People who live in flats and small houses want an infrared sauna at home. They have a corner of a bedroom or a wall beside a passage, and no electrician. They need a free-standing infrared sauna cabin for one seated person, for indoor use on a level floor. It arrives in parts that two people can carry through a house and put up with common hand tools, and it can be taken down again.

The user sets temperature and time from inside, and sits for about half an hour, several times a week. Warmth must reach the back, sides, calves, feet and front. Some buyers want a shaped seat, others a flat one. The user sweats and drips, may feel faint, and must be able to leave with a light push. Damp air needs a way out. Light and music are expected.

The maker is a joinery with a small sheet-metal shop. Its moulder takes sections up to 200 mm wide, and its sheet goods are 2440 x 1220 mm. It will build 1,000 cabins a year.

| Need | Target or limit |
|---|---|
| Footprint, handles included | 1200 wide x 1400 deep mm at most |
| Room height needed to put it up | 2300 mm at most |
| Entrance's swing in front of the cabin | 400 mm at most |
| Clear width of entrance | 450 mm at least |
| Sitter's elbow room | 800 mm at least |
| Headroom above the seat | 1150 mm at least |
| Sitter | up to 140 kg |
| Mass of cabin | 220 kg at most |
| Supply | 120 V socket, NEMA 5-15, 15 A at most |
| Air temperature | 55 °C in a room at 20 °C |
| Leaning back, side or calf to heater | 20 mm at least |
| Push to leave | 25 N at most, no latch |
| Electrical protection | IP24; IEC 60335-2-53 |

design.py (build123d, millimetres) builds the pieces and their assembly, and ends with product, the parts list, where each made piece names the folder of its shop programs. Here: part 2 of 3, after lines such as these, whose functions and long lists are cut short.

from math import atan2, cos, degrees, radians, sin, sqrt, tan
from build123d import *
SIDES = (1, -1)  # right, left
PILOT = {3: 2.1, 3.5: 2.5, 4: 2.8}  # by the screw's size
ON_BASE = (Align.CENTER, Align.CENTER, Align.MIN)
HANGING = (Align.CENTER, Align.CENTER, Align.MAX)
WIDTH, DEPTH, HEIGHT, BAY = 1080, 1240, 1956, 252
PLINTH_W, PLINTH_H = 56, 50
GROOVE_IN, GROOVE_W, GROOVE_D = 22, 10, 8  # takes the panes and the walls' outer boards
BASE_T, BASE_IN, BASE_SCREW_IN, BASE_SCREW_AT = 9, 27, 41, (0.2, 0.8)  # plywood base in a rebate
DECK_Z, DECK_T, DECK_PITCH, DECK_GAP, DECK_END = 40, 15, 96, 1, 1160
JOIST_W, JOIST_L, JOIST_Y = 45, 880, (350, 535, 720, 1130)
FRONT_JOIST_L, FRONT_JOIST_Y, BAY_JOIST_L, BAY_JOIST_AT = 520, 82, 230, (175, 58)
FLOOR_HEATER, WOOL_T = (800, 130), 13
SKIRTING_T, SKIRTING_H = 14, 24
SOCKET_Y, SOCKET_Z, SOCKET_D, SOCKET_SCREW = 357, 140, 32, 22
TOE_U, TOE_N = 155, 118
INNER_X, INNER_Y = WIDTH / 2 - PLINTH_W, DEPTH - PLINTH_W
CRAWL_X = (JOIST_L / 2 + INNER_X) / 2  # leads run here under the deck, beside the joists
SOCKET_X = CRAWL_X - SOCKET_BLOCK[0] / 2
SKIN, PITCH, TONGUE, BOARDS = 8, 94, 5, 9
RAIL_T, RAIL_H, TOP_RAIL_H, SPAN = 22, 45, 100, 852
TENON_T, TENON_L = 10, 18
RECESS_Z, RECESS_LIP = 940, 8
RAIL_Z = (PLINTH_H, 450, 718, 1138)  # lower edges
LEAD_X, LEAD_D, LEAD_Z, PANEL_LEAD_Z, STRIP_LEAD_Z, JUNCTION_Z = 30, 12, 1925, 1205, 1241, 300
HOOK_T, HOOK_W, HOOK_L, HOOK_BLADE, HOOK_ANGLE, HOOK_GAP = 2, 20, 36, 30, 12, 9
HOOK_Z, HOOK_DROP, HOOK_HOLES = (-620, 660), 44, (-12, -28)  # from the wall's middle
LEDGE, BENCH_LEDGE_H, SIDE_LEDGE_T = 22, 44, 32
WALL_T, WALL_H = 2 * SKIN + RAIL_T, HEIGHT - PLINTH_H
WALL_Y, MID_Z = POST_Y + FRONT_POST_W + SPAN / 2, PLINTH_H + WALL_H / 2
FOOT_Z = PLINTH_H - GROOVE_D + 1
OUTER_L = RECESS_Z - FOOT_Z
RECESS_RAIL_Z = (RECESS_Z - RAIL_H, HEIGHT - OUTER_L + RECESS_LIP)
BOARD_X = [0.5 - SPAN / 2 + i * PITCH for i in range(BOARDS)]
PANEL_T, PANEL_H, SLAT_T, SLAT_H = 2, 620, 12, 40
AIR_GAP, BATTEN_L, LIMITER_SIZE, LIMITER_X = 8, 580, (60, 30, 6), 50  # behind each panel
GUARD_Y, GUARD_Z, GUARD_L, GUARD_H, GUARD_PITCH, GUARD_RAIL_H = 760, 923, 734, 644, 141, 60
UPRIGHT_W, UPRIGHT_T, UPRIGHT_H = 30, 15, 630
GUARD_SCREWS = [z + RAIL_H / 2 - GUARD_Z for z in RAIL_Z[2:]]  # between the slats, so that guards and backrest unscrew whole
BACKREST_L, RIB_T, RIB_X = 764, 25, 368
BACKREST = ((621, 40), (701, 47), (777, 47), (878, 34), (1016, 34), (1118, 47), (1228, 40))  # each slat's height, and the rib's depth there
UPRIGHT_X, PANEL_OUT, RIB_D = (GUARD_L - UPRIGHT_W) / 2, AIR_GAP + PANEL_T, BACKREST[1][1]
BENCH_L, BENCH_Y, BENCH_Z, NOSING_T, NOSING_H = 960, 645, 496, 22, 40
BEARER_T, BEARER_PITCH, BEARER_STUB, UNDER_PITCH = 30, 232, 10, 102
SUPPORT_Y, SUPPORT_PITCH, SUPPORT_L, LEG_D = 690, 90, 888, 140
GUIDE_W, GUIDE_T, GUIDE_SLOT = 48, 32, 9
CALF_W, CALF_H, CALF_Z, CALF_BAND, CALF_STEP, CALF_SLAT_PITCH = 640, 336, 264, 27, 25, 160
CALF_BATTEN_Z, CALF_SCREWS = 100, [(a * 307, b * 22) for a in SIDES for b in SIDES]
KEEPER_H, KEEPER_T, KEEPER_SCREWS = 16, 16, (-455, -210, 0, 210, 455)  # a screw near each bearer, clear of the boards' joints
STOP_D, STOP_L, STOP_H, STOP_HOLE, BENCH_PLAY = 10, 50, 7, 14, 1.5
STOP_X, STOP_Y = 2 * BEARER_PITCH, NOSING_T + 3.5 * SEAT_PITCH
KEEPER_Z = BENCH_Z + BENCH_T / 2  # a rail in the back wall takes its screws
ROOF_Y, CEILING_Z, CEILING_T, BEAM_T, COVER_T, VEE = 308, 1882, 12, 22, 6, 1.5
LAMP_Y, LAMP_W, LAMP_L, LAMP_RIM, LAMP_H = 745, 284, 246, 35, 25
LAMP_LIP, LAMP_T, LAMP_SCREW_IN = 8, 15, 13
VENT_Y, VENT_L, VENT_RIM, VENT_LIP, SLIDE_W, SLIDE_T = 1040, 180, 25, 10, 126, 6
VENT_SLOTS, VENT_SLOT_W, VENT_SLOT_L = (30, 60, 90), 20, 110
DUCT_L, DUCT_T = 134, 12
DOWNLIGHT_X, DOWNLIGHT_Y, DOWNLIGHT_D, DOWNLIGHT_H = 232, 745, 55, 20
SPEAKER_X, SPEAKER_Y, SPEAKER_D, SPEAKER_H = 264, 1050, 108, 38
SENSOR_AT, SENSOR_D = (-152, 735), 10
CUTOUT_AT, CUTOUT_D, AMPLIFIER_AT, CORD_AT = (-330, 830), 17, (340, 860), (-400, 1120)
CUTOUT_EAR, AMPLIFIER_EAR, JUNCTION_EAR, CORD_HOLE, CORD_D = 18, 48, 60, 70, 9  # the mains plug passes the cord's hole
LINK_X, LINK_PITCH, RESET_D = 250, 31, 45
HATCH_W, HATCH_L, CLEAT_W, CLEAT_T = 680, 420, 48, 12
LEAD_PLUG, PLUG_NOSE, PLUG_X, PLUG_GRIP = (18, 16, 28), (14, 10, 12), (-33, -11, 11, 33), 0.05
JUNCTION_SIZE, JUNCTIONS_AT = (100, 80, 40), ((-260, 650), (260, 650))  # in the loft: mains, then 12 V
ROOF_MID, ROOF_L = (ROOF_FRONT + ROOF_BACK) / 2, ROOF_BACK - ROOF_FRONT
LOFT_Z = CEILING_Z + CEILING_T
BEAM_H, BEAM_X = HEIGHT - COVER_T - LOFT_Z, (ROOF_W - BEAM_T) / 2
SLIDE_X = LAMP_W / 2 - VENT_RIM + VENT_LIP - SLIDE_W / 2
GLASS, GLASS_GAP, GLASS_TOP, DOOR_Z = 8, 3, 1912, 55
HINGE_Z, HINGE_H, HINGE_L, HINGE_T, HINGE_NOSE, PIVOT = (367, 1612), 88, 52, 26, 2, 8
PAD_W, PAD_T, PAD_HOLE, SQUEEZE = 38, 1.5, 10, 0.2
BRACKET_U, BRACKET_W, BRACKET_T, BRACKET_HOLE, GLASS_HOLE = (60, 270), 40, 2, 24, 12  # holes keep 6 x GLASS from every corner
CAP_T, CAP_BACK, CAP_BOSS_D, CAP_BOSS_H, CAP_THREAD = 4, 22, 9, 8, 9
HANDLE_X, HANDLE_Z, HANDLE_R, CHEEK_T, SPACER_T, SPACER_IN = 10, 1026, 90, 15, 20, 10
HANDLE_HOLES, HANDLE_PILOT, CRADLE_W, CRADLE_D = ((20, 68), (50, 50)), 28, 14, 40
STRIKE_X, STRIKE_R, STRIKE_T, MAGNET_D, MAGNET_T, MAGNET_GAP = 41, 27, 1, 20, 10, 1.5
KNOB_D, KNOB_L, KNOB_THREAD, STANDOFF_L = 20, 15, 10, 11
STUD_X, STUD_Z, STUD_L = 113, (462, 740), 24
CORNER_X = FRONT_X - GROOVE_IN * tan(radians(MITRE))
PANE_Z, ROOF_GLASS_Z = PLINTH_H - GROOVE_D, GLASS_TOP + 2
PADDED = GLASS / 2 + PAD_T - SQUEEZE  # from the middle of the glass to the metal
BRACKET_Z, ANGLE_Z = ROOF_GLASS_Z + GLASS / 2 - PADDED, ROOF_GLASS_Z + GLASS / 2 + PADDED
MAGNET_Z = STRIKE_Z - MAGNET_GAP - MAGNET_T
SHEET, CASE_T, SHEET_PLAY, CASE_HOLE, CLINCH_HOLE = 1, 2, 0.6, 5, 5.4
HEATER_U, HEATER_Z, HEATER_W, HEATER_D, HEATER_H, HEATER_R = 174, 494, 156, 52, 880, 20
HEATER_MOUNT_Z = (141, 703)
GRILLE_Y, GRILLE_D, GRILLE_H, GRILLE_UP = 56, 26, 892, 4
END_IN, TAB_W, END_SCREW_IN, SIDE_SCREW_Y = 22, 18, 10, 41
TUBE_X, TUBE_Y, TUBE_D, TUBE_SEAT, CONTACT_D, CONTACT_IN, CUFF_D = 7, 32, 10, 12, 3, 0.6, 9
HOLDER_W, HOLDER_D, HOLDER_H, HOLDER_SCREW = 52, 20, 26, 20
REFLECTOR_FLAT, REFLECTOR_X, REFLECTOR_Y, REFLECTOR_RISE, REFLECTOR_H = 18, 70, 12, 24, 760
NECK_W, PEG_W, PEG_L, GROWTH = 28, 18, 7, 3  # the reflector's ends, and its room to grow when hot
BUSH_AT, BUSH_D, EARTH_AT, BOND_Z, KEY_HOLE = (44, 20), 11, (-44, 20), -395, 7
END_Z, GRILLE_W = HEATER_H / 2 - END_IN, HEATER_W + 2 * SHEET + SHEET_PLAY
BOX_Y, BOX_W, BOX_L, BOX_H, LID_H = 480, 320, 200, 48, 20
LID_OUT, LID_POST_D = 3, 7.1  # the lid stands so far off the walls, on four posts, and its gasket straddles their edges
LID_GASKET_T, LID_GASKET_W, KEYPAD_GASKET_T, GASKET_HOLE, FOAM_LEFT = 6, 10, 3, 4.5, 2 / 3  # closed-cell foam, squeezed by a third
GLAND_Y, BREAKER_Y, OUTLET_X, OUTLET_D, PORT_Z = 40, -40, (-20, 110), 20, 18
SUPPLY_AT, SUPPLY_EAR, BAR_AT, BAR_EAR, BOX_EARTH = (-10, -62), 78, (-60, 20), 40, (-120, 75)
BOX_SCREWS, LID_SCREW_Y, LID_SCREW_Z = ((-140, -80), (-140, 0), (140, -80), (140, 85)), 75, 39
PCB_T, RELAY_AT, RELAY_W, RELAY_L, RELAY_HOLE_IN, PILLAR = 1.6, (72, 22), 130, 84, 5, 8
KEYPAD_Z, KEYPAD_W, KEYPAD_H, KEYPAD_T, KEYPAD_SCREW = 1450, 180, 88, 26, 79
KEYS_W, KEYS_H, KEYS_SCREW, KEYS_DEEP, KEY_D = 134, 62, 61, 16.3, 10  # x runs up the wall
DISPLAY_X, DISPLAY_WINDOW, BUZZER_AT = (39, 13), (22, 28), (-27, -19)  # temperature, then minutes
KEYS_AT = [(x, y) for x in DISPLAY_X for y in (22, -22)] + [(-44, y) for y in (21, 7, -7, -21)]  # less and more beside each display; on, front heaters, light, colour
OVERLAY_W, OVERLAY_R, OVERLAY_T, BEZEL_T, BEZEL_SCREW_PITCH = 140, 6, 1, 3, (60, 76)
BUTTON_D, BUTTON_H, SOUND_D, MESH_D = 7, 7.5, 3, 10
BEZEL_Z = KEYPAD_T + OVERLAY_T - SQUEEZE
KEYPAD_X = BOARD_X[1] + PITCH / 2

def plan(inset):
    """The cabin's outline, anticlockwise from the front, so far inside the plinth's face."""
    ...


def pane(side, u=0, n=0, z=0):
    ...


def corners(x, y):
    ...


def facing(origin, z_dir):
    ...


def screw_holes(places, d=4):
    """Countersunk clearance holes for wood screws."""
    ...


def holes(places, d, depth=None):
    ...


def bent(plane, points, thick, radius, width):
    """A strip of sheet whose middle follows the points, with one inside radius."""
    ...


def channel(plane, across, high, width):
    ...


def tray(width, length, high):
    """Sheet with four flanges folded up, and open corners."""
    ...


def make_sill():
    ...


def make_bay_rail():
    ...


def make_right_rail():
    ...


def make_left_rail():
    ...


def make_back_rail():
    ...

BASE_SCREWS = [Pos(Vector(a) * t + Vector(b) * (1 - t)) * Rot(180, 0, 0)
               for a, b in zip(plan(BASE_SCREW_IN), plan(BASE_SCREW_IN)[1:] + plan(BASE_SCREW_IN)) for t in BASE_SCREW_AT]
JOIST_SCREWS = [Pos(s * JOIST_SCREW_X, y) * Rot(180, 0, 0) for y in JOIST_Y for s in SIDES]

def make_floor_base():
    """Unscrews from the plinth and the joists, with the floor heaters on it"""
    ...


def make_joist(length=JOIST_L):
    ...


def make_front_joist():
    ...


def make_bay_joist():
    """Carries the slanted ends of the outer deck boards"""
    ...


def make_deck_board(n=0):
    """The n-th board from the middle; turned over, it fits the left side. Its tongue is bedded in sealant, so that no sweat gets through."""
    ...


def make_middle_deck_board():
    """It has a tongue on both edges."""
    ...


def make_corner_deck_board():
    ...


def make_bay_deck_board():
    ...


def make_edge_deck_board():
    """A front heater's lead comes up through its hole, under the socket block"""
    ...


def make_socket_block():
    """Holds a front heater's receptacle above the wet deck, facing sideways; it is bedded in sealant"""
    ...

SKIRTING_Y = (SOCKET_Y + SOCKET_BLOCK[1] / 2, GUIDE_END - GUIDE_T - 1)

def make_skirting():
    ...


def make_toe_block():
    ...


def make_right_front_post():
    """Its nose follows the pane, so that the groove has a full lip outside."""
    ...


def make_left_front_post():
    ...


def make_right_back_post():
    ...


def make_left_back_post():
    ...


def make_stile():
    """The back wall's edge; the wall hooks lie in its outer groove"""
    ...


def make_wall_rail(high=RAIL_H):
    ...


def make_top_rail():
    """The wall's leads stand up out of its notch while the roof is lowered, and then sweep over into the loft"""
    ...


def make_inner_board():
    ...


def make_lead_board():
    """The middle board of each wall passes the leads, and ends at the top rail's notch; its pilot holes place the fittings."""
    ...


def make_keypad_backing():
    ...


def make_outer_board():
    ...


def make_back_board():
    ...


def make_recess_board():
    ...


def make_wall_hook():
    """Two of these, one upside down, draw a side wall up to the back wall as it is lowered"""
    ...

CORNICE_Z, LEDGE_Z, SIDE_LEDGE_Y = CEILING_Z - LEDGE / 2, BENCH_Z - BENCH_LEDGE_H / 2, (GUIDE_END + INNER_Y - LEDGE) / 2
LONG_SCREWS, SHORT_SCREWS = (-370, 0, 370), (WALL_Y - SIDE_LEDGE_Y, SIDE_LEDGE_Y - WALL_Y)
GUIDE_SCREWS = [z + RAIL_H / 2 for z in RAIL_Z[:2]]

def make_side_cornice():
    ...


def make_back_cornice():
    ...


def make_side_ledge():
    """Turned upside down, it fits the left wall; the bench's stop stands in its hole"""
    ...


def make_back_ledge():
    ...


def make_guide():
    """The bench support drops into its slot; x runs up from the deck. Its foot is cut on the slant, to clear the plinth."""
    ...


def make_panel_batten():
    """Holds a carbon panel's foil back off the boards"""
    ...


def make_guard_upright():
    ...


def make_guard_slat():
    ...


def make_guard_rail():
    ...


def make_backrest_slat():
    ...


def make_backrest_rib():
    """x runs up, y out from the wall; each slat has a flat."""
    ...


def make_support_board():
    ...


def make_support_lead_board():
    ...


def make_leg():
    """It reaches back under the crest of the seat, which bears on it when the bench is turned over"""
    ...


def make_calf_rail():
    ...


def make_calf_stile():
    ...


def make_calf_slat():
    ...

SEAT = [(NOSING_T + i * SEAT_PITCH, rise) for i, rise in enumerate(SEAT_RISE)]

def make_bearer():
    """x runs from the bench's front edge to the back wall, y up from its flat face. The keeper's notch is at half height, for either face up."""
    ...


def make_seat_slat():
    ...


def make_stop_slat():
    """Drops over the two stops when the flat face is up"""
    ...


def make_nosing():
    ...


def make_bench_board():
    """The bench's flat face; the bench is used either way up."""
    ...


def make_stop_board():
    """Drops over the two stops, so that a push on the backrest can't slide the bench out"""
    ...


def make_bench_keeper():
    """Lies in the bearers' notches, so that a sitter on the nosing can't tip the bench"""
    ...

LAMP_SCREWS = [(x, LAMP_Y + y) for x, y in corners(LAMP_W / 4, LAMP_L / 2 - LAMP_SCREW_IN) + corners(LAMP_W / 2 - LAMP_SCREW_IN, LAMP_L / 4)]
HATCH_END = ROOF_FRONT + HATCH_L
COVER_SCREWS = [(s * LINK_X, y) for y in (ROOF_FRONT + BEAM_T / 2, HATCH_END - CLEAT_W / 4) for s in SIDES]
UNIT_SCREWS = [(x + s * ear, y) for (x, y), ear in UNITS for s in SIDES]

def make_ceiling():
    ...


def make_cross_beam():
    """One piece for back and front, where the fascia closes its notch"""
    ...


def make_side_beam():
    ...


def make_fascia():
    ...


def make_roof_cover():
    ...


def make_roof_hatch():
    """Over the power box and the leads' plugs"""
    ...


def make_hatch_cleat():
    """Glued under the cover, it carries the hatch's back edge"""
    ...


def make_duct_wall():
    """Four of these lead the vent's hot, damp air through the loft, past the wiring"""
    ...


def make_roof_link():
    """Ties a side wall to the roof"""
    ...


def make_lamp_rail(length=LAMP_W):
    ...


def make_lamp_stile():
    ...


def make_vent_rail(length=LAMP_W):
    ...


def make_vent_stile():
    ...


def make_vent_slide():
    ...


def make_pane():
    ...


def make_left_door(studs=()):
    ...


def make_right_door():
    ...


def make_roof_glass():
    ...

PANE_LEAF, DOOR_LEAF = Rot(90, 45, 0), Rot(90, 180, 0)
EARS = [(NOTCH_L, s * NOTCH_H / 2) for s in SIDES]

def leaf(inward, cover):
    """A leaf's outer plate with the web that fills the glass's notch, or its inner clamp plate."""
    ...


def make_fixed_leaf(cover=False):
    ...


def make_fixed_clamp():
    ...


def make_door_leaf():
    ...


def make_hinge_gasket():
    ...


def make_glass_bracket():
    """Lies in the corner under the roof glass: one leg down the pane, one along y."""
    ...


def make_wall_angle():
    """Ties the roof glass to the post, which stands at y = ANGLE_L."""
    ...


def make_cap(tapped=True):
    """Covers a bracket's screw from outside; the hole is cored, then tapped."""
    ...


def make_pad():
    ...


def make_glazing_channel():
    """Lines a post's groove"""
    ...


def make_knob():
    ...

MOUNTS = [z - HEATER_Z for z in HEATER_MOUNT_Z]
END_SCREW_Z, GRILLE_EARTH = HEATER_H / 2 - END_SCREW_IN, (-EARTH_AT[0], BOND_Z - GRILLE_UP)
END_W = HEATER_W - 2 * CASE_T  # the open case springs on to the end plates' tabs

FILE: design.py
END_HOLES = [((s * HOLDER_SCREW, TUBE_Y), 4.5) for s in SIDES] + [(EARTH_AT, 4), (BUSH_AT, BUSH_D)]


def end_outline():
    """The flat of an end plate, inside its three tabs."""
    with BuildSketch() as s:
        with Locations((0, CASE_T + 2 * SHEET)):
            Rectangle(END_W - 4 * SHEET, HEATER_D - CASE_T - SHEET, align=(Align.CENTER, Align.MIN))
        fillet(s.vertices().group_by(Axis.Y)[0], HEATER_R - CASE_T - 2 * SHEET)
    return s.sketch


def peg_slot():
    with BuildSketch() as s:
        with Locations((0, REFLECTOR_Y + SHEET / 2)):
            SlotCenterToCenter(PEG_W, SHEET + SHEET_PLAY)
    return s.sketch


def make_end_plate():
    mid, screw = SHEET / 2, END_IN - END_SCREW_IN
    with BuildPart() as p:
        extrude(end_outline(), SHEET)
        with Locations((0, SIDE_SCREW_Y)):
            add(channel(Plane.XZ, END_W, END_IN - 2, TAB_W))
        add(bent(Plane.YZ, [(CASE_T + mid, END_IN - 2), (CASE_T + mid, mid), (TAB_W, mid)], SHEET, SHEET, TAB_W))
        extrude(peg_slot(), SHEET, mode=Mode.SUBTRACT)
        for at, d in END_HOLES:
            holes([at], d)
        holes([facing((0, 0, screw), (0, 1, 0)), facing((0, SIDE_SCREW_Y, screw), (1, 0, 0))], CLINCH_HOLE)
    return p.part


NECK_L, KEY_HOLES = 2 * END_Z - GROWTH, [z + GROWTH / 2 for z in MOUNTS]


def make_reflector():
    """Stands on the lower end plate, with a peg in the slot of each, and is free to grow upward"""
    y = SHEET / 2
    with BuildPart() as p:
        add(bent(Plane.XY, [(-REFLECTOR_X, REFLECTOR_RISE), (-REFLECTOR_FLAT, y), (REFLECTOR_FLAT, y), (REFLECTOR_X, REFLECTOR_RISE)], SHEET, 2 * SHEET, REFLECTOR_H))
        with Locations((0, y)):
            Box(NECK_W, SHEET, NECK_L)
            Box(PEG_W, SHEET, NECK_L + 2 * PEG_L)
        holes([facing((0, 0, z), (0, 1, 0)) for z in KEY_HOLES], KEY_HOLE)
    return p.part


# Power box and keypad
RELAY_HOLES = corners(RELAY_W / 2 - RELAY_HOLE_IN, RELAY_L / 2 - RELAY_HOLE_IN)
PILLARS = [(RELAY_AT[0] + x, RELAY_AT[1] + y) for x, y in RELAY_HOLES]
BOX_STUDS = [(at[0] + s * ear, at[1]) for at, ear in ((SUPPLY_AT, SUPPLY_EAR), (BAR_AT, BAR_EAR)) for s in SIDES] + [BOX_EARTH]
BOX_PORTS = [((-BOX_W / 2, GLAND_Y), 16.2), ((-BOX_W / 2, BREAKER_Y), 10.2)] + [((x, BOX_L / 2), OUTLET_D + 0.2) for x in OUTLET_X]


def make_power_box():
    with BuildPart() as p:
        add(tray(BOX_W, BOX_L, BOX_H))
        holes(PILLARS, 4.2)
        holes(BOX_STUDS + list(BOX_SCREWS), 4)
        for (x, y), d in BOX_PORTS:
            holes([facing((x, y, PORT_Z), (0, 1, 0) if y == BOX_L / 2 else (-1, 0, 0))], d, 3)
        holes([facing((0, s * LID_SCREW_Y, LID_SCREW_Z), (1, 0, 0)) for s in SIDES], LID_POST_D)
    return p.part


LID_W, LID_L = (side + 2 * (LID_OUT + SHEET) + SHEET_PLAY for side in (BOX_W, BOX_L))
LID_Z = BOX_H + FOAM_LEFT * LID_GASKET_T + SHEET


def make_box_lid():
    with BuildPart() as p:
        add(tray(LID_W, LID_L, LID_H))
        holes([facing((0, s * LID_SCREW_Y, LID_Z - LID_SCREW_Z), (1, 0, 0)) for s in SIDES], CASE_HOLE)
    return p.part


def gasket(outside, inside, thick, drilled=()):
    """A frame of self-adhesive, closed-cell silicone foam; each outline is (width, height, radius)."""
    with BuildPart() as p:
        with BuildSketch():
            RectangleRounded(*outside)
            RectangleRounded(*inside, mode=Mode.SUBTRACT)
        extrude(amount=thick)
        if drilled:
            holes(drilled, GASKET_HOLE)
    return p.part


GASKET_W, GASKET_L = (side + 2 * LID_OUT - SHEET for side in (BOX_W, BOX_L))
LID_GASKET = (GASKET_W, GASKET_L, 2), (GASKET_W - 2 * LID_GASKET_W, GASKET_L - 2 * LID_GASKET_W, 3), LID_GASKET_T


def make_lid_gasket():
    return gasket(*LID_GASKET)


def circuit_board(width, length, drilled):
    with BuildPart() as p:
        with BuildSketch():
            RectangleRounded(width, length, 4)
        extrude(amount=PCB_T)
        holes(drilled, 3.2)
    return p.part


KEYS_HOLES = corners(KEYS_SCREW, KEYS_H / 2 - 6)


def make_relay_board():
    return circuit_board(RELAY_W, RELAY_L, RELAY_HOLES)


def make_keypad_board():
    """Its controller is the thermostat and the timer; the program for it is left out"""
    return circuit_board(KEYS_W, KEYS_H, KEYS_HOLES)


KEYPAD_POCKETS = ((KEYS_W + 2, KEYS_H + 2, KEYS_DEEP), (2 * KEYS_SCREW - 14, KEYS_H - 4, KEYPAD_T - 4))  # width, height and depth: board, then its parts
KEYPAD_GASKET = (KEYPAD_W - 2, KEYPAD_H - 2, 7), (*KEYPAD_POCKETS[0][:2], 5), KEYPAD_GASKET_T, [(s * KEYPAD_SCREW, 0) for s in SIDES]
BEZEL_SCREWS = [(i * BEZEL_SCREW_PITCH[0], s * BEZEL_SCREW_PITCH[1] / 2) for i in (-1, 0, 1) for s in SIDES]


def make_keypad_gasket():
    return gasket(*KEYPAD_GASKET)


def make_keypad_case():
    with BuildPart() as p:
        with BuildSketch():
            RectangleRounded(KEYPAD_W, KEYPAD_H, 8)
        extrude(amount=KEYPAD_T)
        for width, high, deep in KEYPAD_POCKETS:
            with BuildSketch():
                RectangleRounded(width, high, 5)
            extrude(amount=deep, mode=Mode.SUBTRACT)
        with BuildSketch(), Locations(*[(x, 0) for x in DISPLAY_X]):
            RectangleRounded(*DISPLAY_WINDOW, 3.5)
        extrude(amount=KEYPAD_T, mode=Mode.SUBTRACT)
        holes([facing((x, y, KEYS_DEEP), (0, 0, -1)) for x, y in KEYS_HOLES], PILOT[3], 6.5)
        holes(KEYS_AT, KEY_D)
        holes([BUZZER_AT], SOUND_D)
        holes([(x, y, KEYPAD_T) for x, y in BEZEL_SCREWS], PILOT[3], 14)
        screw_holes([(s * KEYPAD_SCREW, 0, KEYPAD_T) for s in SIDES])
    return p.part


def keypad_face(thick):
    with BuildPart() as p:
        with BuildSketch():
            RectangleRounded(OVERLAY_W, KEYPAD_H, OVERLAY_R)
        extrude(amount=thick)
        holes([BUZZER_AT], SOUND_D)
    return p.part


def make_keypad_overlay():
    """A clear silicone skin that keeps water out. Each raised key lies on its switch's plunger, and moves 0.35 to close it."""
    with BuildPart() as p:
        add(keypad_face(OVERLAY_T))
        with BuildSketch(Plane.XY.offset(OVERLAY_T)), Locations(*KEYS_AT):
            Circle(BUTTON_D / 2)
        extrude(amount=BUTTON_H, taper=2)
        fillet(p.edges().group_by(Axis.Z)[-1], 1)
        holes(BEZEL_SCREWS, 3.5)
    return p.part


def make_keypad_bezel():
    """Clamps the skin on the case, and guides its keys."""
    with BuildPart() as p:
        add(keypad_face(BEZEL_T))
        with BuildSketch(), Locations(*[(x, 0) for x in DISPLAY_X]):
            RectangleRounded(*DISPLAY_WINDOW, 3.5)
        extrude(amount=BEZEL_T, mode=Mode.SUBTRACT)
        holes(KEYS_AT, BUTTON_D + 1)
        screw_holes([(x, y, BEZEL_T) for x, y in BEZEL_SCREWS], 3)
    return p.part


# Bought parts, by their outsides
def turned(*outline):
    """A round part from its half outline (radius, z)."""
    with BuildPart() as p:
        with BuildSketch(Plane.XZ):
            Polygon(*outline, align=None)
        revolve(axis=Axis.Z)
    return p.part


def stack(*steps, bore=0):
    """A round part from steps of (diameter, from z, to z)."""
    return turned((bore / 2, steps[0][1]), *[(d / 2, z) for d, *ends in steps for z in ends], (bore / 2, steps[-1][2]))


def wood_screw(d, length):
    return turned((0, -length), (d / 2, 1.2 * d - length), (d / 2, -d / 2), (d, 0), (0, 0))


def pan_screw(d, length, head, high):
    return turned((0, -length), (d / 2, -length), (d / 2, 0), (head / 2, 0), (head / 2, high / 3), (head / 4, high), (0, high))


def nut(d, flats, high):
    with BuildPart() as p:
        with BuildSketch():
            RegularPolygon(flats / 2, 6, major_radius=False)
            Circle(d / 2, mode=Mode.SUBTRACT)
        extrude(amount=high)
    return p.part


def eared(length, width, high, ear, hole=4.5):
    """A cased unit with a fixing ear at each end."""
    with BuildPart() as p:
        Box(length, width, high, align=ON_BASE)
        Box(2 * ear + 12, 14, 2, align=ON_BASE)
        holes([(s * ear, 0) for s in SIDES], hole)
    return p.part


JUNCTION_SOCKETS = [Pos(x, JUNCTION_SIZE[1] / 2, JUNCTION_SIZE[2] / 2) * Rot(-90, 0, 0) for x in PLUG_X]

def make_junction_box():
    """It has four keyed sockets in one side."""
    with BuildPart() as p:
        add(eared(*JUNCTION_SIZE, JUNCTION_EAR, 4))
        with Locations(*JUNCTION_SOCKETS):
            Box(*PLUG_NOSE, align=HANGING, mode=Mode.SUBTRACT)
    return p.part


def make_lead_plug():
    with BuildPart() as p:
        Box(*LEAD_PLUG, align=ON_BASE)
        Box(PLUG_NOSE[0] + PLUG_GRIP, PLUG_NOSE[1] + PLUG_GRIP, PLUG_NOSE[2], align=HANGING)
    return p.part

def carbon_panel(width, high, screw_x=(), limiter=None):
    """Ordered to size, with unprinted lanes where wood touches it; its thermostat, fuse and lead are sealed in a pod on its back"""
    with BuildPart() as p:
        Box(width, high, PANEL_T, align=ON_BASE)
        if screw_x:
            holes([(x, z) for x in screw_x for z in GUARD_SCREWS], 5)
        if limiter:
            with Locations(limiter):
                Box(*LIMITER_SIZE, align=HANGING)
    return p.part


def make_colour_lamp():
    with BuildPart() as p:
        Box(*[side - 2 * (LAMP_RIM - LAMP_LIP) - 0.5 for side in (LAMP_W, LAMP_L)], LAMP_T, align=ON_BASE)
        with Locations((0, 0, LAMP_T)), GridLocations(17, 19, 12, 8):
            Cylinder(3, 2, align=ON_BASE)
    return p.part


def recessed(hole, high, *face):
    arm, barb, top = hole / 2 - 0.2, hole / 2 + 0.8, CEILING_T + 0.1
    with BuildPart() as p:
        with BuildSketch(Plane.XZ):
            Polygon((arm - 1, 0), (arm, 0), (arm, top), (barb, top), (arm, top + 5), (arm - 1, top + 5), align=None)
        clip = revolve(axis=Axis.Z, revolution_arc=15)
        add(clip, rotation=(0, 0, 180))
        add(turned(*face, (arm - 3, 0), (arm - 3, high), (0, high)))
    return p.part


def make_speaker():
    return recessed(SPEAKER_D, CEILING_T + SPEAKER_H, (0, -8), (55, -7), (66, -4), (68, 0))


def make_downlight():
    return recessed(DOWNLIGHT_D, DOWNLIGHT_H, (0, -4), (24, -4), (24, -3), (37, -3), (37, 0))


def make_cutout():
    """Its terminals lie under a hood, with the reset button on top."""
    with BuildPart() as p:
        add(stack((CUTOUT_D - 1, -CEILING_T + 2, 0), (24, 0, 30), (6, 30, 36)))
        Box(46, 18, 2, align=ON_BASE)
        holes([(s * CUTOUT_EAR, 0) for s in SIDES], 4)
    return p.part


def make_receptacle():
    with BuildPart() as p:
        add(stack((SOCKET_D, -24, 0), (2 * SOCKET_SCREW + 10, 0, 3)))
        holes([(0, 0, 3)], 20, 16)
        screw_holes([(s * SOCKET_SCREW, 0, 3) for s in SIDES], 3)
    return p.part


def make_tube_holder():
    """Open toward the grille: a tube snaps in from the front, between two sprung contacts, whose silicone cuffs seal on its caps."""
    floor, travel = HOLDER_H - TUBE_SEAT, 2
    with BuildPart() as p:
        Box(HOLDER_W, HOLDER_D, HOLDER_H, align=ON_BASE)
        with BuildSketch(Plane.XY.offset(floor - travel)), Locations(*[(s * TUBE_X, HOLDER_D / 2) for s in SIDES]):
            SlotCenterToCenter(HOLDER_D, TUBE_D + 0.6, rotation=90)
        extrude(amount=HOLDER_H, mode=Mode.SUBTRACT)
        with Locations(*[(s * TUBE_X, 0, floor - travel) for s in SIDES]):
            Cylinder(CUFF_D / 2, travel, align=ON_BASE)
            Cylinder(CONTACT_D / 2, travel + CONTACT_IN, align=ON_BASE)
        holes([(s * HOLDER_SCREW, 0) for s in SIDES], 4, 10)
    return p.part


def make_halogen_tube():
    low, high = HOLDER_H - TUBE_SEAT, 2 * END_Z - HOLDER_H + TUBE_SEAT
    with BuildPart() as p:
        add(stack((TUBE_D, low, high)))
        holes([(0, 0, low), (0, 0, high)], CONTACT_D + 0.2, CONTACT_IN)
    return p.part


def make_breaker():
    with BuildPart() as p:
        Box(24, 16, 34, align=HANGING)
        add(stack((10, 0, 10), (6, 10, 15)))
    return p.part


def make_breaker_boot():
    """Its moulded-in nut holds the breaker and seals on the wall; the button is pressed through its skin."""
    with BuildPart() as p:
        add(nut(10, 16, 5))
        add(turned((5, 5), (6.5, 5), (6.5, 16), (0, 16), (0, 14.5), (5, 14.5)))
    return p.part


def make_plug():
    """NEMA 5-15P: blades 6.35 x 1.5, 12.7 apart, and an earth pin of 4.75."""
    with BuildPart() as p:
        Box(75, 38, 50, align=(Align.MAX, Align.CENTER, Align.MIN))  # room for the interrupter
        with Locations(*[(8, s * 6.35, 18) for s in SIDES]):
            Box(16, 1.5, 6.35)
        with Locations((10, 0, 6.1)):
            Cylinder(2.375, 20, rotation=(0, 90, 0))
    return p.part


if __name__ == "__main__":
    # Where things go. On a wall, z of a piece points into the cabin, y up and x along the wall.
    WALLS = [Pos(0, INNER_Y), Pos(INNER_X, WALL_Y) * Rot(0, 0, -90), Pos(-INNER_X, WALL_Y) * Rot(0, 0, 90)]  # back, right, left
    BACK, SIDE_WALLS = WALLS[0], WALLS[1:]
    STAND, UPRIGHT, OVER = Rot(90, 0, 0), Rot(0, 0, 90), Rot(0, 180, 0)

    def on_back(x, z, out=0):
        return BACK * Pos(x, -out, z) * STAND

    def on_side(side, y, z, out=0):
        return SIDE_WALLS[side < 0] * Pos(side * (WALL_Y - y), -out, z) * STAND

    def handed(side):
        return OVER if side < 0 else Pos()

    def framed(place, width, high):
        """The two rails, then the two stiles of a mitred frame."""
        return [place * Rot(0, 0, a) * Pos(0, -d / 2) for a, d in ((0, high), (180, high), (90, width), (270, width))]

    def through_glass(place, depth):
        """Both faces of a pane whose normal is z."""
        return [place * turn * Pos(0, 0, depth) for turn in (Pos(), OVER)]

    def handle(side, face):
        return Plane((side * HANDLE_X, GROOVE_IN + face * GLASS / 2, HANDLE_Z), (face, 0, 0), (0, face, 0)).location

    plinth = [Pos((Vector(a) + Vector(b)) / 2) * Rot(0, 0, degrees(atan2(b[1] - a[1], b[0] - a[0]))) for a, b in zip(plan(0)[-1:] + plan(0), plan(0))]
    deck = [[Pos(s * (n + 0.5) * DECK_PITCH, 0, DECK_Z - DECK_T / 2) * handed(s) for s in SIDES] for n in range(5)]
    floor_heaters = [Pos(0, sum(JOIST_Y[i:i + 2]) / 2, BASE_T + WOOL_T) for i in (0, 1)]
    sockets = [on_side(s, SOCKET_Y, SOCKET_Z, INNER_X - SOCKET_X) for s in SIDES]
    inner = [[w * Pos(x, 0, PLINTH_H) for x in BOARD_X] for w in WALLS]
    outer = [[w * Pos(0, WALL_T) * Rot(0, 0, 180) * Pos(x, 0) for x in BOARD_X] for w in WALLS]
    stile_hooks = [Pos(s * (INNER_X - HOOK_GAP), INNER_Y + WALL_T / 2, MID_Z + z) * Rot(0, 0, 90 - 90 * s) for s in SIDES for z in HOOK_Z]
    hooks = stile_hooks + [h * Pos(HOOK_GAP, 0, HOOK_DROP) * OVER for h in stile_hooks]
    cornices = [w * Pos(0, 0, CORNICE_Z) * STAND for w in WALLS]
    ledges = [on_back(0, LEDGE_Z)] + [on_side(s, SIDE_LEDGE_Y, LEDGE_Z) * Rot(0, 0, 90 - 90 * s) for s in SIDES]
    keeper = on_back(0, KEEPER_Z)
    guides = [on_side(s, SUPPORT_Y + SKIN / 2, DECK_Z) * UPRIGHT for s in SIDES]
    guards = [on_side(s, GUARD_Y, GUARD_Z) for s in SIDES]
    uprights = [g * Pos(x, 0, PANEL_OUT) * UPRIGHT for g in guards for x in (-UPRIGHT_X, 0, UPRIGHT_X)]
    RIBS, SLAT_OUT, LIMITER_AT = (-RIB_X, 0, RIB_X), PANEL_OUT + UPRIGHT_T, (LIMITER_X, PANEL_LEAD_Z - GUARD_Z)
    STRIP_Z = GUARD_Z + UPRIGHT_H / 2 + 3
    strips = [on_back(0, STRIP_Z, 12)] + [on_side(s, GUARD_Y, STRIP_Z, 12) for s in SIDES]
    recess_strips = [w * Pos(0, WALL_T - SKIN - 1, RECESS_RAIL_Z[1] - 3) * STAND for w in SIDE_WALLS]
    cornice_screws = [p * Pos(x, 0, LEDGE) for p in cornices for x in LONG_SCREWS]
    rib_screws = [on_back(x, GUARD_Z + z, PANEL_OUT + RIB_D) for x in RIBS for z in GUARD_SCREWS]
    guard_screws = [p * Pos(z, 0, UPRIGHT_T) for p in uprights for z in GUARD_SCREWS]
    keypad = SIDE_WALLS[1] * Pos(KEYPAD_X, -FOAM_LEFT * KEYPAD_GASKET_T, KEYPAD_Z) * STAND * UPRIGHT
    junction, loft_junctions = on_back(-LEAD_X, JUNCTION_Z), [Pos(*at, LOFT_Z) for at in JUNCTIONS_AT]
    lead_plugs = [box_at * socket for box_at in [junction * UPRIGHT] + loft_junctions for socket in JUNCTION_SOCKETS]  # under the bench, mains, 12 V
    support = [Pos(SUPPORT_L / 2, SUPPORT_Y, DECK_Z + i * SUPPORT_PITCH) * Rot(0, -90, 0) for i in range(5)]
    calf = Pos(0, SUPPORT_Y, CALF_Z) * STAND
    battens = [on_back(x, GUARD_Z) * UPRIGHT for x in RIBS] + [p * Pos(0, 0, -PANEL_OUT) for p in uprights] + [calf * Pos(0, -s * CALF_BATTEN_Z) for s in SIDES]
    bench = Pos(0, BENCH_Y, BENCH_Z)
    flat_face = [bench * Pos(-BENCH_L / 2, NOSING_T + i * UNDER_PITCH) * UPRIGHT * STAND for i in range(5)]
    seat = [bench * Pos(0, (a + c) / 2, (b + d) / 2) * Rot(degrees(atan2(d - b, c - a)), 0, 0) for (a, b), (c, d) in zip(SEAT, SEAT[1:])]
    lamp, vent = Pos(0, LAMP_Y, CEILING_Z) * OVER, Pos(0, VENT_Y, CEILING_Z) * OVER
    cross_beams = [Pos(0, ROOF_MID, LOFT_Z + BEAM_H / 2) * Rot(0, 0, a) * Pos(0, BEAM_T - ROOF_L / 2) * STAND for a in (0, 180)]
    duct = Pos(VENT_SLOTS[1], VENT_Y, LOFT_Z + BEAM_H / 2)
    speakers = [Pos(s * SPEAKER_X, SPEAKER_Y, LOFT_Z) for s in SIDES]
    cutout, amplifier, box = Pos(*CUTOUT_AT, LOFT_Z), Pos(*AMPLIFIER_AT, LOFT_Z), Pos(0, BOX_Y, LOFT_Z)
    links = [w * Pos(s * LINK_X, (WALL_T - LINK_PITCH) / 2, HEIGHT) * UPRIGHT for w in WALLS for s in SIDES]
    gland, breaker = [box * facing((-BOX_W / 2, y, PORT_Z), (-1, 0, 0)) for y in (GLAND_Y, BREAKER_Y)]
    outlets = [box * facing((x, BOX_L / 2, PORT_Z), (0, 1, 0)) for x in OUTLET_X]  # mains, 12 V
    relay_board, lid = box * Pos(*RELAY_AT, PILLAR), box * Pos(0, 0, LID_Z) * OVER
    doors = [Pos(s * CORNER_X, GROOVE_IN) * Rot(0, 0, 90 + 90 * s) * STAND for s in SIDES]
    hinges = [Pos(s * CORNER_X, GROOVE_IN, z) * handed(s) for s in SIDES for z in HINGE_Z]
    leaves = [(h * PANE_LEAF, -1) for h in hinges] + [(h * DOOR_LEAF, 1) for h in hinges]
    handle_eyes = [handle(s, 1) * Pos(s * x, y) for s in SIDES for x, y in HANDLE_HOLES]
    brackets = [pane(s, u, PADDED, BRACKET_Z) for s in SIDES for u in BRACKET_U]
    pane_eyes = [b * Pos(0, -PADDED, -BRACKET_HOLE) * STAND for b in brackets]  # z points out of the cabin
    roof_eyes = [b * Pos(0, BRACKET_HOLE, PADDED) * Rot(0, 0, 180) for b in brackets]
    angles = [pane(s, BRACKET_U[1], PADDED + BRACKET_HOLE, ANGLE_Z) * Rot(0, 0, -90 * s) for s in SIDES]
    heaters = [pane(s, HEATER_U, PADDED + STANDOFF_L, HEATER_Z) for s in SIDES]
    mounts = [pane(s, HEATER_U, 0, z) * STAND for s in SIDES for z in HEATER_MOUNT_Z]
    studs = [Pos(STUD_X, GROOVE_IN, z) * STAND for z in STUD_Z]
    ends = [h * turn * Pos(0, 0, END_Z) for h in heaters for turn in (OVER, Pos())]  # bottom, top
    holders = [e * Pos(0, TUBE_Y) * OVER for e in ends]
    grilles = [h * Pos(0, GRILLE_Y, GRILLE_UP) * STAND for h in heaters]
    earths = [(box * Pos(*BOX_EARTH), SHEET)] + [(e * Pos(*EARTH_AT, SHEET) * OVER, SHEET) for e in ends[::2]]  # each stud, and the sheet that it is pressed into
    earths += [(h * facing((HEATER_W / 2, SIDE_SCREW_Y, BOND_Z), (-1, 0, 0)), CASE_T) for h in heaters] + [(g * Pos(*GRILLE_EARTH), SHEET) for g in grilles]
    tabs = [((0, CASE_T + SHEET), (0, 1, 0))] + [((s * (END_W / 2 - SHEET), SIDE_SCREW_Y), (-s, 0, 0)) for s in SIDES]
    clinches = [e * facing((*at, END_IN - END_SCREW_IN), inward) for e in ends for at, inward in tabs]
    lid_posts = [box * facing((x, y, LID_SCREW_Z), (x, 0, 0)) for x, y in corners(BOX_W / 2 - SHEET, LID_SCREW_Y)]
    SEATED = Pos(0, 0, PAD_T - SQUEEZE)  # a gland on its sealing washer
    PLUG = Pos(-150, DEPTH + 20)

    screw_16, screw_20 = wood_screw(3, 16), wood_screw(3, 20)
    screw_30, screw_40, screw_45, screw_60 = (wood_screw(4, length) for length in (30, 40, 45, 60))
    tapper, long_tapper = pan_screw(3.5, 9.5, 6.6, 2.9), pan_screw(3.5, 25, 6.6, 2.9)
    m4_nut, m4_screw = nut(4, 7, 3.2), pan_screw(4, 8, 8, 3.1)
    knob, guard_upright, light_strip = make_knob(), make_guard_upright(), Box(730, 6, 10, align=ON_BASE)
    lead_plug, screw_sleeve = make_lead_plug(), stack((11, -3.75, 3.75), bore=4.2)

    def many(piece, places):
        return [place * piece for place in places]

    assembly = Compound(children=[
        plinth[0] * make_sill(),  # Sill-1
        *many(make_bay_rail(), plinth[1::4]),  # Bay rail
        plinth[2] * make_right_rail(),  # Right rail-1
        plinth[3] * make_back_rail(),  # Back rail-1
        plinth[4] * make_left_rail(),  # Left rail-1
        Pos() * make_floor_base(),  # Floor base-1
        *many(screw_30, BASE_SCREWS),  # Base screw
        *many(make_joist(), [Pos(0, y, BASE_T) for y in JOIST_Y]),  # Joist
        Pos(0, FRONT_JOIST_Y, BASE_T) * make_front_joist(),  # Front joist-1
        *many(make_bay_joist(), [pane(s, *BAY_JOIST_AT, BASE_T) for s in SIDES]),  # Bay joist
        *many(screw_20, JOIST_SCREWS),  # Joist screw
        *many(Box(*FLOOR_HEATER, WOOL_T, align=HANGING), floor_heaters),  # Floor insulation
        *many(carbon_panel(*FLOOR_HEATER), floor_heaters),  # Floor heater
        deck[0][0] * make_middle_deck_board(),  # Middle deck board-1
        *many(make_deck_board(), deck[0][1:] + deck[1]),  # Deck board
        *many(make_corner_deck_board(), deck[2]),  # Corner deck board
        *many(make_bay_deck_board(), deck[3]),  # Bay deck board
        *many(make_edge_deck_board(), deck[4]),  # Edge deck board
        *many(make_skirting(), [Pos(s * (INNER_X - 1 - SKIRTING_T / 2), sum(SKIRTING_Y) / 2, DECK_Z) * UPRIGHT for s in SIDES]),  # Skirting
        *many(make_toe_block(), [pane(s, TOE_U, TOE_N, DECK_Z) for s in SIDES]),  # Toe block

        *many(make_socket_block(), [Pos(s * CRAWL_X, SOCKET_Y, DECK_Z) * Rot(0, 0, 90 - 90 * s) for s in SIDES]),  # Socket block
        *many(make_receptacle(), sockets),  # Receptacle
        *many(screw_16, [p * Pos(s * SOCKET_SCREW, 0, 3) for p in sockets for s in SIDES]),  # Receptacle screw
        Pos(STRIKE_X, GROOVE_IN, MAGNET_Z) * stack((MAGNET_D, 0, MAGNET_T)),  # Door magnet-1
        Pos(INNER_X, WALL_Y - SPAN / 2, MID_Z) * make_right_front_post(),  # Right front post-1
        Pos(-INNER_X, WALL_Y - SPAN / 2, MID_Z) * make_left_front_post(),  # Left front post-1
        Pos(INNER_X, WALL_Y + SPAN / 2, MID_Z) * make_right_back_post(),  # Right back post-1
        Pos(-INNER_X, WALL_Y + SPAN / 2, MID_Z) * make_left_back_post(),  # Left back post-1

        *many(make_glazing_channel(), [pane(s, z=(PLINTH_H + GLASS_TOP) / 2) * Rot(0, 0, -90 * s) * Rot(0, 90, 0) for s in SIDES]),  # Glazing channel
        *many(make_stile(), [Pos(s * SPAN / 2, INNER_Y, MID_Z) * handed(s) * UPRIGHT for s in SIDES]),  # Stile
        *many(make_wall_rail(), [w * Pos(0, SKIN, z) for w in WALLS for z in RAIL_Z] + [w * Pos(0, SKIN, z) for w in SIDE_WALLS for z in RECESS_RAIL_Z] + [BACK * Pos(0, SKIN, KEEPER_Z - RAIL_H / 2)]),  # Wall rail
        *many(make_top_rail(), [w * Pos(0, SKIN, HEIGHT - TOP_RAIL_H) for w in WALLS]),  # Top rail
        *many(make_recess_board(), [w * Pos(0, SKIN + TENON_T, (RECESS_Z + RECESS_RAIL_Z[1]) / 2 - 1) * STAND for w in SIDE_WALLS]),  # Recess board
        *many(make_inner_board(), [p for w in range(3) for i, p in enumerate(inner[w]) if i != 4 and (w, i) != (2, 1)]),  # Inner board
        *many(make_lead_board(), [row[4] for row in inner]),  # Lead board
        inner[2][1] * make_keypad_backing(),  # Keypad backing-1
        *many(make_back_board(), [Pos(0, 0, FOOT_Z) * p for p in outer[0]]),  # Back board
        *many(make_outer_board(), [Pos(0, 0, z) * p for row in outer[1:] for z in (FOOT_Z, HEIGHT - OUTER_L) for p in row]),  # Outer board
        *many(make_wall_hook(), hooks),  # Wall hook
        *many(screw_20, [h * facing((HOOK_T, 0, z), (1, 0, 0)) for h in hooks for z in HOOK_HOLES]),  # Hook screw
        cornices[0] * make_back_cornice(),  # Back cornice-1
        *many(make_side_cornice(), cornices[1:]),  # Side cornice
        *many(screw_45, cornice_screws),  # Cornice screw
        ledges[0] * make_back_ledge(),  # Back ledge-1
        *many(make_side_ledge(), ledges[1:]),  # Side ledge
        *many(screw_45, [ledges[0] * Pos(x, 0, LEDGE) for x in LONG_SCREWS]),  # Ledge screw
        *many(screw_60, [p * Pos(x, 0, SIDE_LEDGE_T) for p in ledges[1:] for x in SHORT_SCREWS]),  # Side ledge screw
        *many(make_guide(), guides),  # Guide
        *many(screw_60, [p * Pos(z - DECK_Z, 0, GUIDE_W - GUIDE_SLOT) for p in guides for z in GUIDE_SCREWS]),  # Guide screw
        *many(make_panel_batten(), battens),  # Panel batten
        *many(carbon_panel(GUARD_L - 4, PANEL_H, (-UPRIGHT_X, 0, UPRIGHT_X), LIMITER_AT), [g * Pos(0, 0, AIR_GAP) for g in guards]),  # Side heater
        *many(guard_upright, uprights),  # Guard upright
        *many(screw_45, guard_screws),  # Guard screw
        *many(make_guard_slat(), [g * Pos(0, i * GUARD_PITCH, SLAT_OUT) for g in guards for i in (-1, 0, 1)]),  # Guard slat
        *many(make_guard_rail(), [g * Pos(0, s * (GUARD_H - GUARD_RAIL_H) / 2, SLAT_OUT) for g in guards for s in SIDES]),  # Guard rail
        on_back(0, GUARD_Z, AIR_GAP) * carbon_panel(BACKREST_L - 6, PANEL_H, RIBS, LIMITER_AT),  # Back heater-1
        *many(make_backrest_rib(), [on_back(x, 0, PANEL_OUT) * UPRIGHT * STAND for x in RIBS]),  # Backrest rib
        *many(wood_screw(4, 80), rib_screws),  # Rib screw
        *many(stack((14, 0, 0.5)), rib_screws + guard_screws + cornice_screws),  # Screw cover
        *many(make_backrest_slat(), [on_back(0, z, PANEL_OUT + depth) for z, depth in BACKREST]),  # Backrest slat
        *many(light_strip, strips + recess_strips),  # Light strip
        *many(make_junction_box(), [junction * UPRIGHT] + loft_junctions),  # Junction box
        *many(lead_plug, lead_plugs[:8]),  # Lead plug
        *many(lead_plug, lead_plugs[8:]),  # Low-volt plug
        *many(tapper, [junction * Pos(0, s * JUNCTION_EAR, 2) for s in SIDES]),  # Junction screw
        keypad * make_keypad_case(),  # Keypad case-1
        keypad * Pos(0, 0, KEYS_DEEP - PCB_T) * make_keypad_board(),  # Keypad board-1
        keypad * Pos(0, 0, KEYPAD_T) * make_keypad_overlay(),  # Keypad overlay-1
        keypad * Pos(0, 0, BEZEL_Z) * make_keypad_bezel(),  # Keypad bezel-1
        *many(screw_16, [keypad * Pos(x, y, BEZEL_Z + BEZEL_T) for x, y in BEZEL_SCREWS]),  # Bezel screw
        keypad * Pos(*BUZZER_AT, KEYPAD_T) * stack((MESH_D, 0, 0.1)),  # Sound mesh-1
        keypad * OVER * make_keypad_gasket(),  # Keypad gasket-1
        *many(pan_screw(2.9, 8, 5.5, 2.4), [keypad * Pos(x, y, KEYS_DEEP - PCB_T) * OVER for x, y in KEYS_HOLES]),  # Keypad board screw
        *many(screw_40, [keypad * Pos(s * KEYPAD_SCREW, 0, KEYPAD_T) for s in SIDES]),  # Keypad screw
        *many(make_support_board(), support[:2] + support[3:]),  # Support board
        support[2] * make_support_lead_board(),  # Support lead board-1
        *many(make_leg(), [Pos(i * BEARER_PITCH, SUPPORT_Y + SKIN + LEG_D, (DECK_Z + BENCH_Z) / 2) * STAND * UPRIGHT for i in (-1, 0, 1)]),  # Leg
        calf * Pos(0, 0, AIR_GAP) * carbon_panel(CALF_W - 2 * CALF_BAND + 3, CALF_H - 2 * CALF_BAND + 3, limiter=(CALF_SLAT_PITCH / 2, 0)),  # Calf heater-1
        *many(make_calf_rail(), framed(calf, CALF_W, CALF_H)[:2]),  # Calf rail
        *many(make_calf_stile(), framed(calf, CALF_W, CALF_H)[2:]),  # Calf stile
        *many(make_calf_slat(), [calf * Pos(i * CALF_SLAT_PITCH, 0, CALF_STEP) * UPRIGHT for i in (-1, 0, 1)]),  # Calf slat
        *many(long_tapper, [calf * Pos(x, z, -SKIN) * OVER for x, z in CALF_SCREWS]),  # Calf screw
        *many(make_bearer(), [bench * Pos(i * BEARER_PITCH, 0) * UPRIGHT * STAND for i in range(-2, 3)]),  # Bearer
        bench * make_nosing(),  # Nosing-1
        *many(make_seat_slat(), seat[:3] + seat[4:]),  # Seat slat
        seat[3] * make_stop_slat(),  # Stop slat-1
        *many(make_bench_board(), flat_face[:1] + flat_face[2:]),  # Bench board
        flat_face[1] * make_stop_board(),  # Stop board-1
        *many(turned((0, -STOP_L), (STOP_D / 2, -STOP_L), (STOP_D / 2, -1), (STOP_D / 2 - 1, 0), (0, 0)), [bench * Pos(s * STOP_X, STOP_Y, STOP_H) for s in SIDES]),  # Bench stop
        keeper * make_bench_keeper(),  # Bench keeper-1
        *many(screw_40, [keeper * Pos(x, 0, KEEPER_T) for x in KEEPER_SCREWS]),  # Keeper screw
        Pos(0, 0, CEILING_Z) * make_ceiling(),  # Ceiling-1
        *many(make_cross_beam(), cross_beams),  # Cross beam
        *many(make_side_beam(), [Pos(s * BEAM_X - BEAM_T / 2, ROOF_MID, LOFT_Z + BEAM_H / 2) * UPRIGHT * STAND for s in SIDES]),  # Side beam
        *many(screw_60, [b * Pos(s * BEAM_X, 0, BEAM_T) for b in cross_beams for s in SIDES]),  # Beam screw
        *many(make_duct_wall(), [duct * Rot(0, 0, a) * Pos(DUCT_T / 2, (DUCT_T - DUCT_L) / 2) * STAND for a in (0, 180, 90, 270)]),  # Duct wall
        Pos(0, ROOF_Y, CEILING_Z) * make_fascia(),  # Fascia-1
        Pos(0, 0, HEIGHT - COVER_T) * make_roof_cover(),  # Roof cover-1
        Pos(*CORD_AT, HEIGHT) * stack((CORD_HOLE + 2, -COVER_T - 2, -COVER_T), (CORD_HOLE, -COVER_T, 0), (CORD_HOLE + 7, 0, 2), bore=CORD_D),  # Cord grommet-1
        Pos(0, HATCH_END, HEIGHT - COVER_T - CLEAT_T) * make_hatch_cleat(),  # Hatch cleat-1
        Pos(0, 0, HEIGHT - COVER_T) * make_roof_hatch(),  # Roof hatch-1
        *many(screw_16, [Pos(x, y, HEIGHT) for x, y in COVER_SCREWS]),  # Cover screw
        *many(make_roof_link(), links),  # Roof link
        *many(long_tapper, [p * Pos(s * LINK_PITCH / 2, 0, HOOK_T) for p in links for s in SIDES]),  # Link screw
        lamp * make_colour_lamp(),  # Colour lamp-1
        *many(make_lamp_rail(), framed(lamp, LAMP_W, LAMP_L)[:2]),  # Lamp rail
        *many(make_lamp_stile(), framed(lamp, LAMP_W, LAMP_L)[2:]),  # Lamp stile
        *many(screw_30, [Pos(x, y, LOFT_Z) for x, y in LAMP_SCREWS]),  # Lamp screw
        *many(make_vent_rail(), framed(vent, LAMP_W, VENT_L)[:2]),  # Vent rail
        *many(make_vent_stile(), framed(vent, LAMP_W, VENT_L)[2:]),  # Vent stile
        vent * Pos(SLIDE_X, 0, 1) * make_vent_slide(),  # Vent slide-1
        *many(make_downlight(), [Pos(s * DOWNLIGHT_X, DOWNLIGHT_Y, CEILING_Z) for s in SIDES]),  # Downlight
        *many(make_speaker(), [p * Pos(0, 0, -CEILING_T) for p in speakers]),  # Speaker
        Pos(*SENSOR_AT, LOFT_Z) * stack((SENSOR_D - 0.5, -CEILING_T - 22, 0), (16, 0, 3)),  # Temperature sensor-1
        cutout * make_cutout(),  # Thermal cut-out-1
        amplifier * eared(80, 50, 22, AMPLIFIER_EAR, 4),  # Amplifier-1
        *many(tapper, [Pos(x, y, LOFT_Z + 2) for x, y in UNIT_SCREWS]),  # Unit screw
        box * make_power_box(),  # Power box-1
        *many(Box(3 * SHEET, 3 * SHEET, BOX_H, align=ON_BASE), [box * Pos(at) for at in corners(BOX_W / 2 - 1.5 * SHEET, BOX_L / 2 - 1.5 * SHEET)]),  # Corner seal
        *many(tapper, [box * Pos(x, y, SHEET) for x, y in BOX_SCREWS]),  # Box screw

        *many(stack((4.2, 0, PILLAR), bore=3), [box * Pos(x, y) for x, y in PILLARS]),  # Board pillar
        *many(stack((4, 0, 10)), [box * Pos(x, y) for x, y in BOX_STUDS[:4]]),  # Box stud
        *many(stack((4, 0, 10)), [p for p, _ in earths]),  # Earth stud
        *many(m4_nut, [box * Pos(x, y, SHEET + 2) for x, y in BOX_STUDS[:4]]),  # Box nut
        *many(stack((8, 0, 1), bore=4.3), [p * Pos(0, 0, thick) for p, thick in earths]),  # Earth washer
        *many(m4_nut, [p * Pos(0, 0, thick + 1) for p, thick in earths]),  # Earth nut
        box * Pos(*SUPPLY_AT, SHEET) * eared(140, 45, 30, SUPPLY_EAR),  # Power supply-1
        box * Pos(*BAR_AT, SHEET) * eared(64, 20, 16, BAR_EAR),  # Neutral terminal block-1
        relay_board * make_relay_board(),  # Relay board-1

        *many(pan_screw(3, 6, 5.6, 2.4), [relay_board * Pos(x, y, PCB_T) for x, y in RELAY_HOLES]),  # Board screw
        *many(stack((LID_POST_D, 0, SHEET + LID_OUT), bore=4), lid_posts),  # Lid post
        gland * stack((21, 0, PAD_T), bore=16),  # Gland seal-1
        gland * SEATED * stack((16, -8, 0), (21, 0, 25), bore=CORD_D),  # Cord gland-1
        gland * Pos(0, 0, -SHEET - 5) * nut(16, 22, 5),  # Gland nut-1
        breaker * Pos(0, 0, -SHEET) * make_breaker(),  # Circuit breaker-1
        breaker * make_breaker_boot(),  # Breaker boot-1
        *many(stack((26, 0, PAD_T), bore=OUTLET_D), outlets),  # Outlet seal
        *many(stack((OUTLET_D, -9, 0), (26, 0, 26), bore=5), [p * SEATED for p in outlets]),  # Outlet gland
        *many(nut(OUTLET_D, 24, 6), [p * Pos(0, 0, -SHEET - 6) for p in outlets]),  # Outlet nut
        lid * make_box_lid(),  # Box lid-1
        lid * Pos(0, 0, SHEET) * make_lid_gasket(),  # Lid gasket-1
        *many(m4_screw, [box * facing((x, y, LID_SCREW_Z), (x, 0, 0)) for x, y in corners(LID_W / 2, LID_SCREW_Y)]),  # Lid screw
        PLUG * make_plug(),  # Mains plug-1
        *many(make_pane(), [pane(s) * Rot(0, 0, 90 - 90 * s) * STAND for s in SIDES]),  # Pane
        doors[0] * make_right_door(),  # Right door-1
        doors[1] * make_left_door(),  # Left door-1
        Pos(0, 0, ROOF_GLASS_Z) * make_roof_glass(),  # Roof glass-1
        *many(make_fixed_leaf(), hinges),  # Fixed leaf
        *many(make_door_leaf(), hinges),  # Door leaf
        *many(make_fixed_clamp(), hinges),  # Fixed clamp plate
        *many(leaf(1, True), [h * DOOR_LEAF for h in hinges]),  # Door clamp plate
        *many(make_hinge_gasket(), [p * Pos(0, 0, s * inward * (PADDED - PAD_T / 2)) for s in (-1, 1) for p, inward in leaves]),  # Hinge gasket
        *many(turned((0, -16), (3, -16), (3, -3.72), (6.72, 0), (0, 0)), [p * facing((x, y, inward * HINGE_T / 2), (0, 0, inward)) for p, inward in leaves for x, y in EARS]),  # Hinge screw, thread lock
        *many(make_glass_bracket(), brackets),  # Glass bracket
        *many(make_pad(), [p for eye in pane_eyes + roof_eyes for p in through_glass(eye, PADDED - PAD_T / 2)]),  # Pad
        *many(make_cap(), [eye * Pos(0, 0, PADDED) for eye in pane_eyes + roof_eyes[::2]]),  # Cap
        *many(pan_screw(4, 12, 7.6, 2.2), [eye * OVER * Pos(0, 0, PADDED + BRACKET_T) for eye in pane_eyes + roof_eyes[::2]]),  # Cap screw, thread lock
        *many(stack((11, -3.75, 3.75), bore=CAP_BOSS_D + 0.2), pane_eyes + roof_eyes[::2]),  # Cap sleeve
        *many(screw_sleeve, roof_eyes[1::2]),  # Bolt sleeve
        *many(make_wall_angle(), angles),  # Wall angle
        *many(pan_screw(4, 20, 7.6, 2.2), [eye * OVER * Pos(0, 0, PADDED + BRACKET_T) for eye in roof_eyes[1::2]]),  # Angle bolt
        *many(nut(4, 7, 5), [a * Pos(0, 0, BRACKET_T) for a in angles]),  # Angle nut
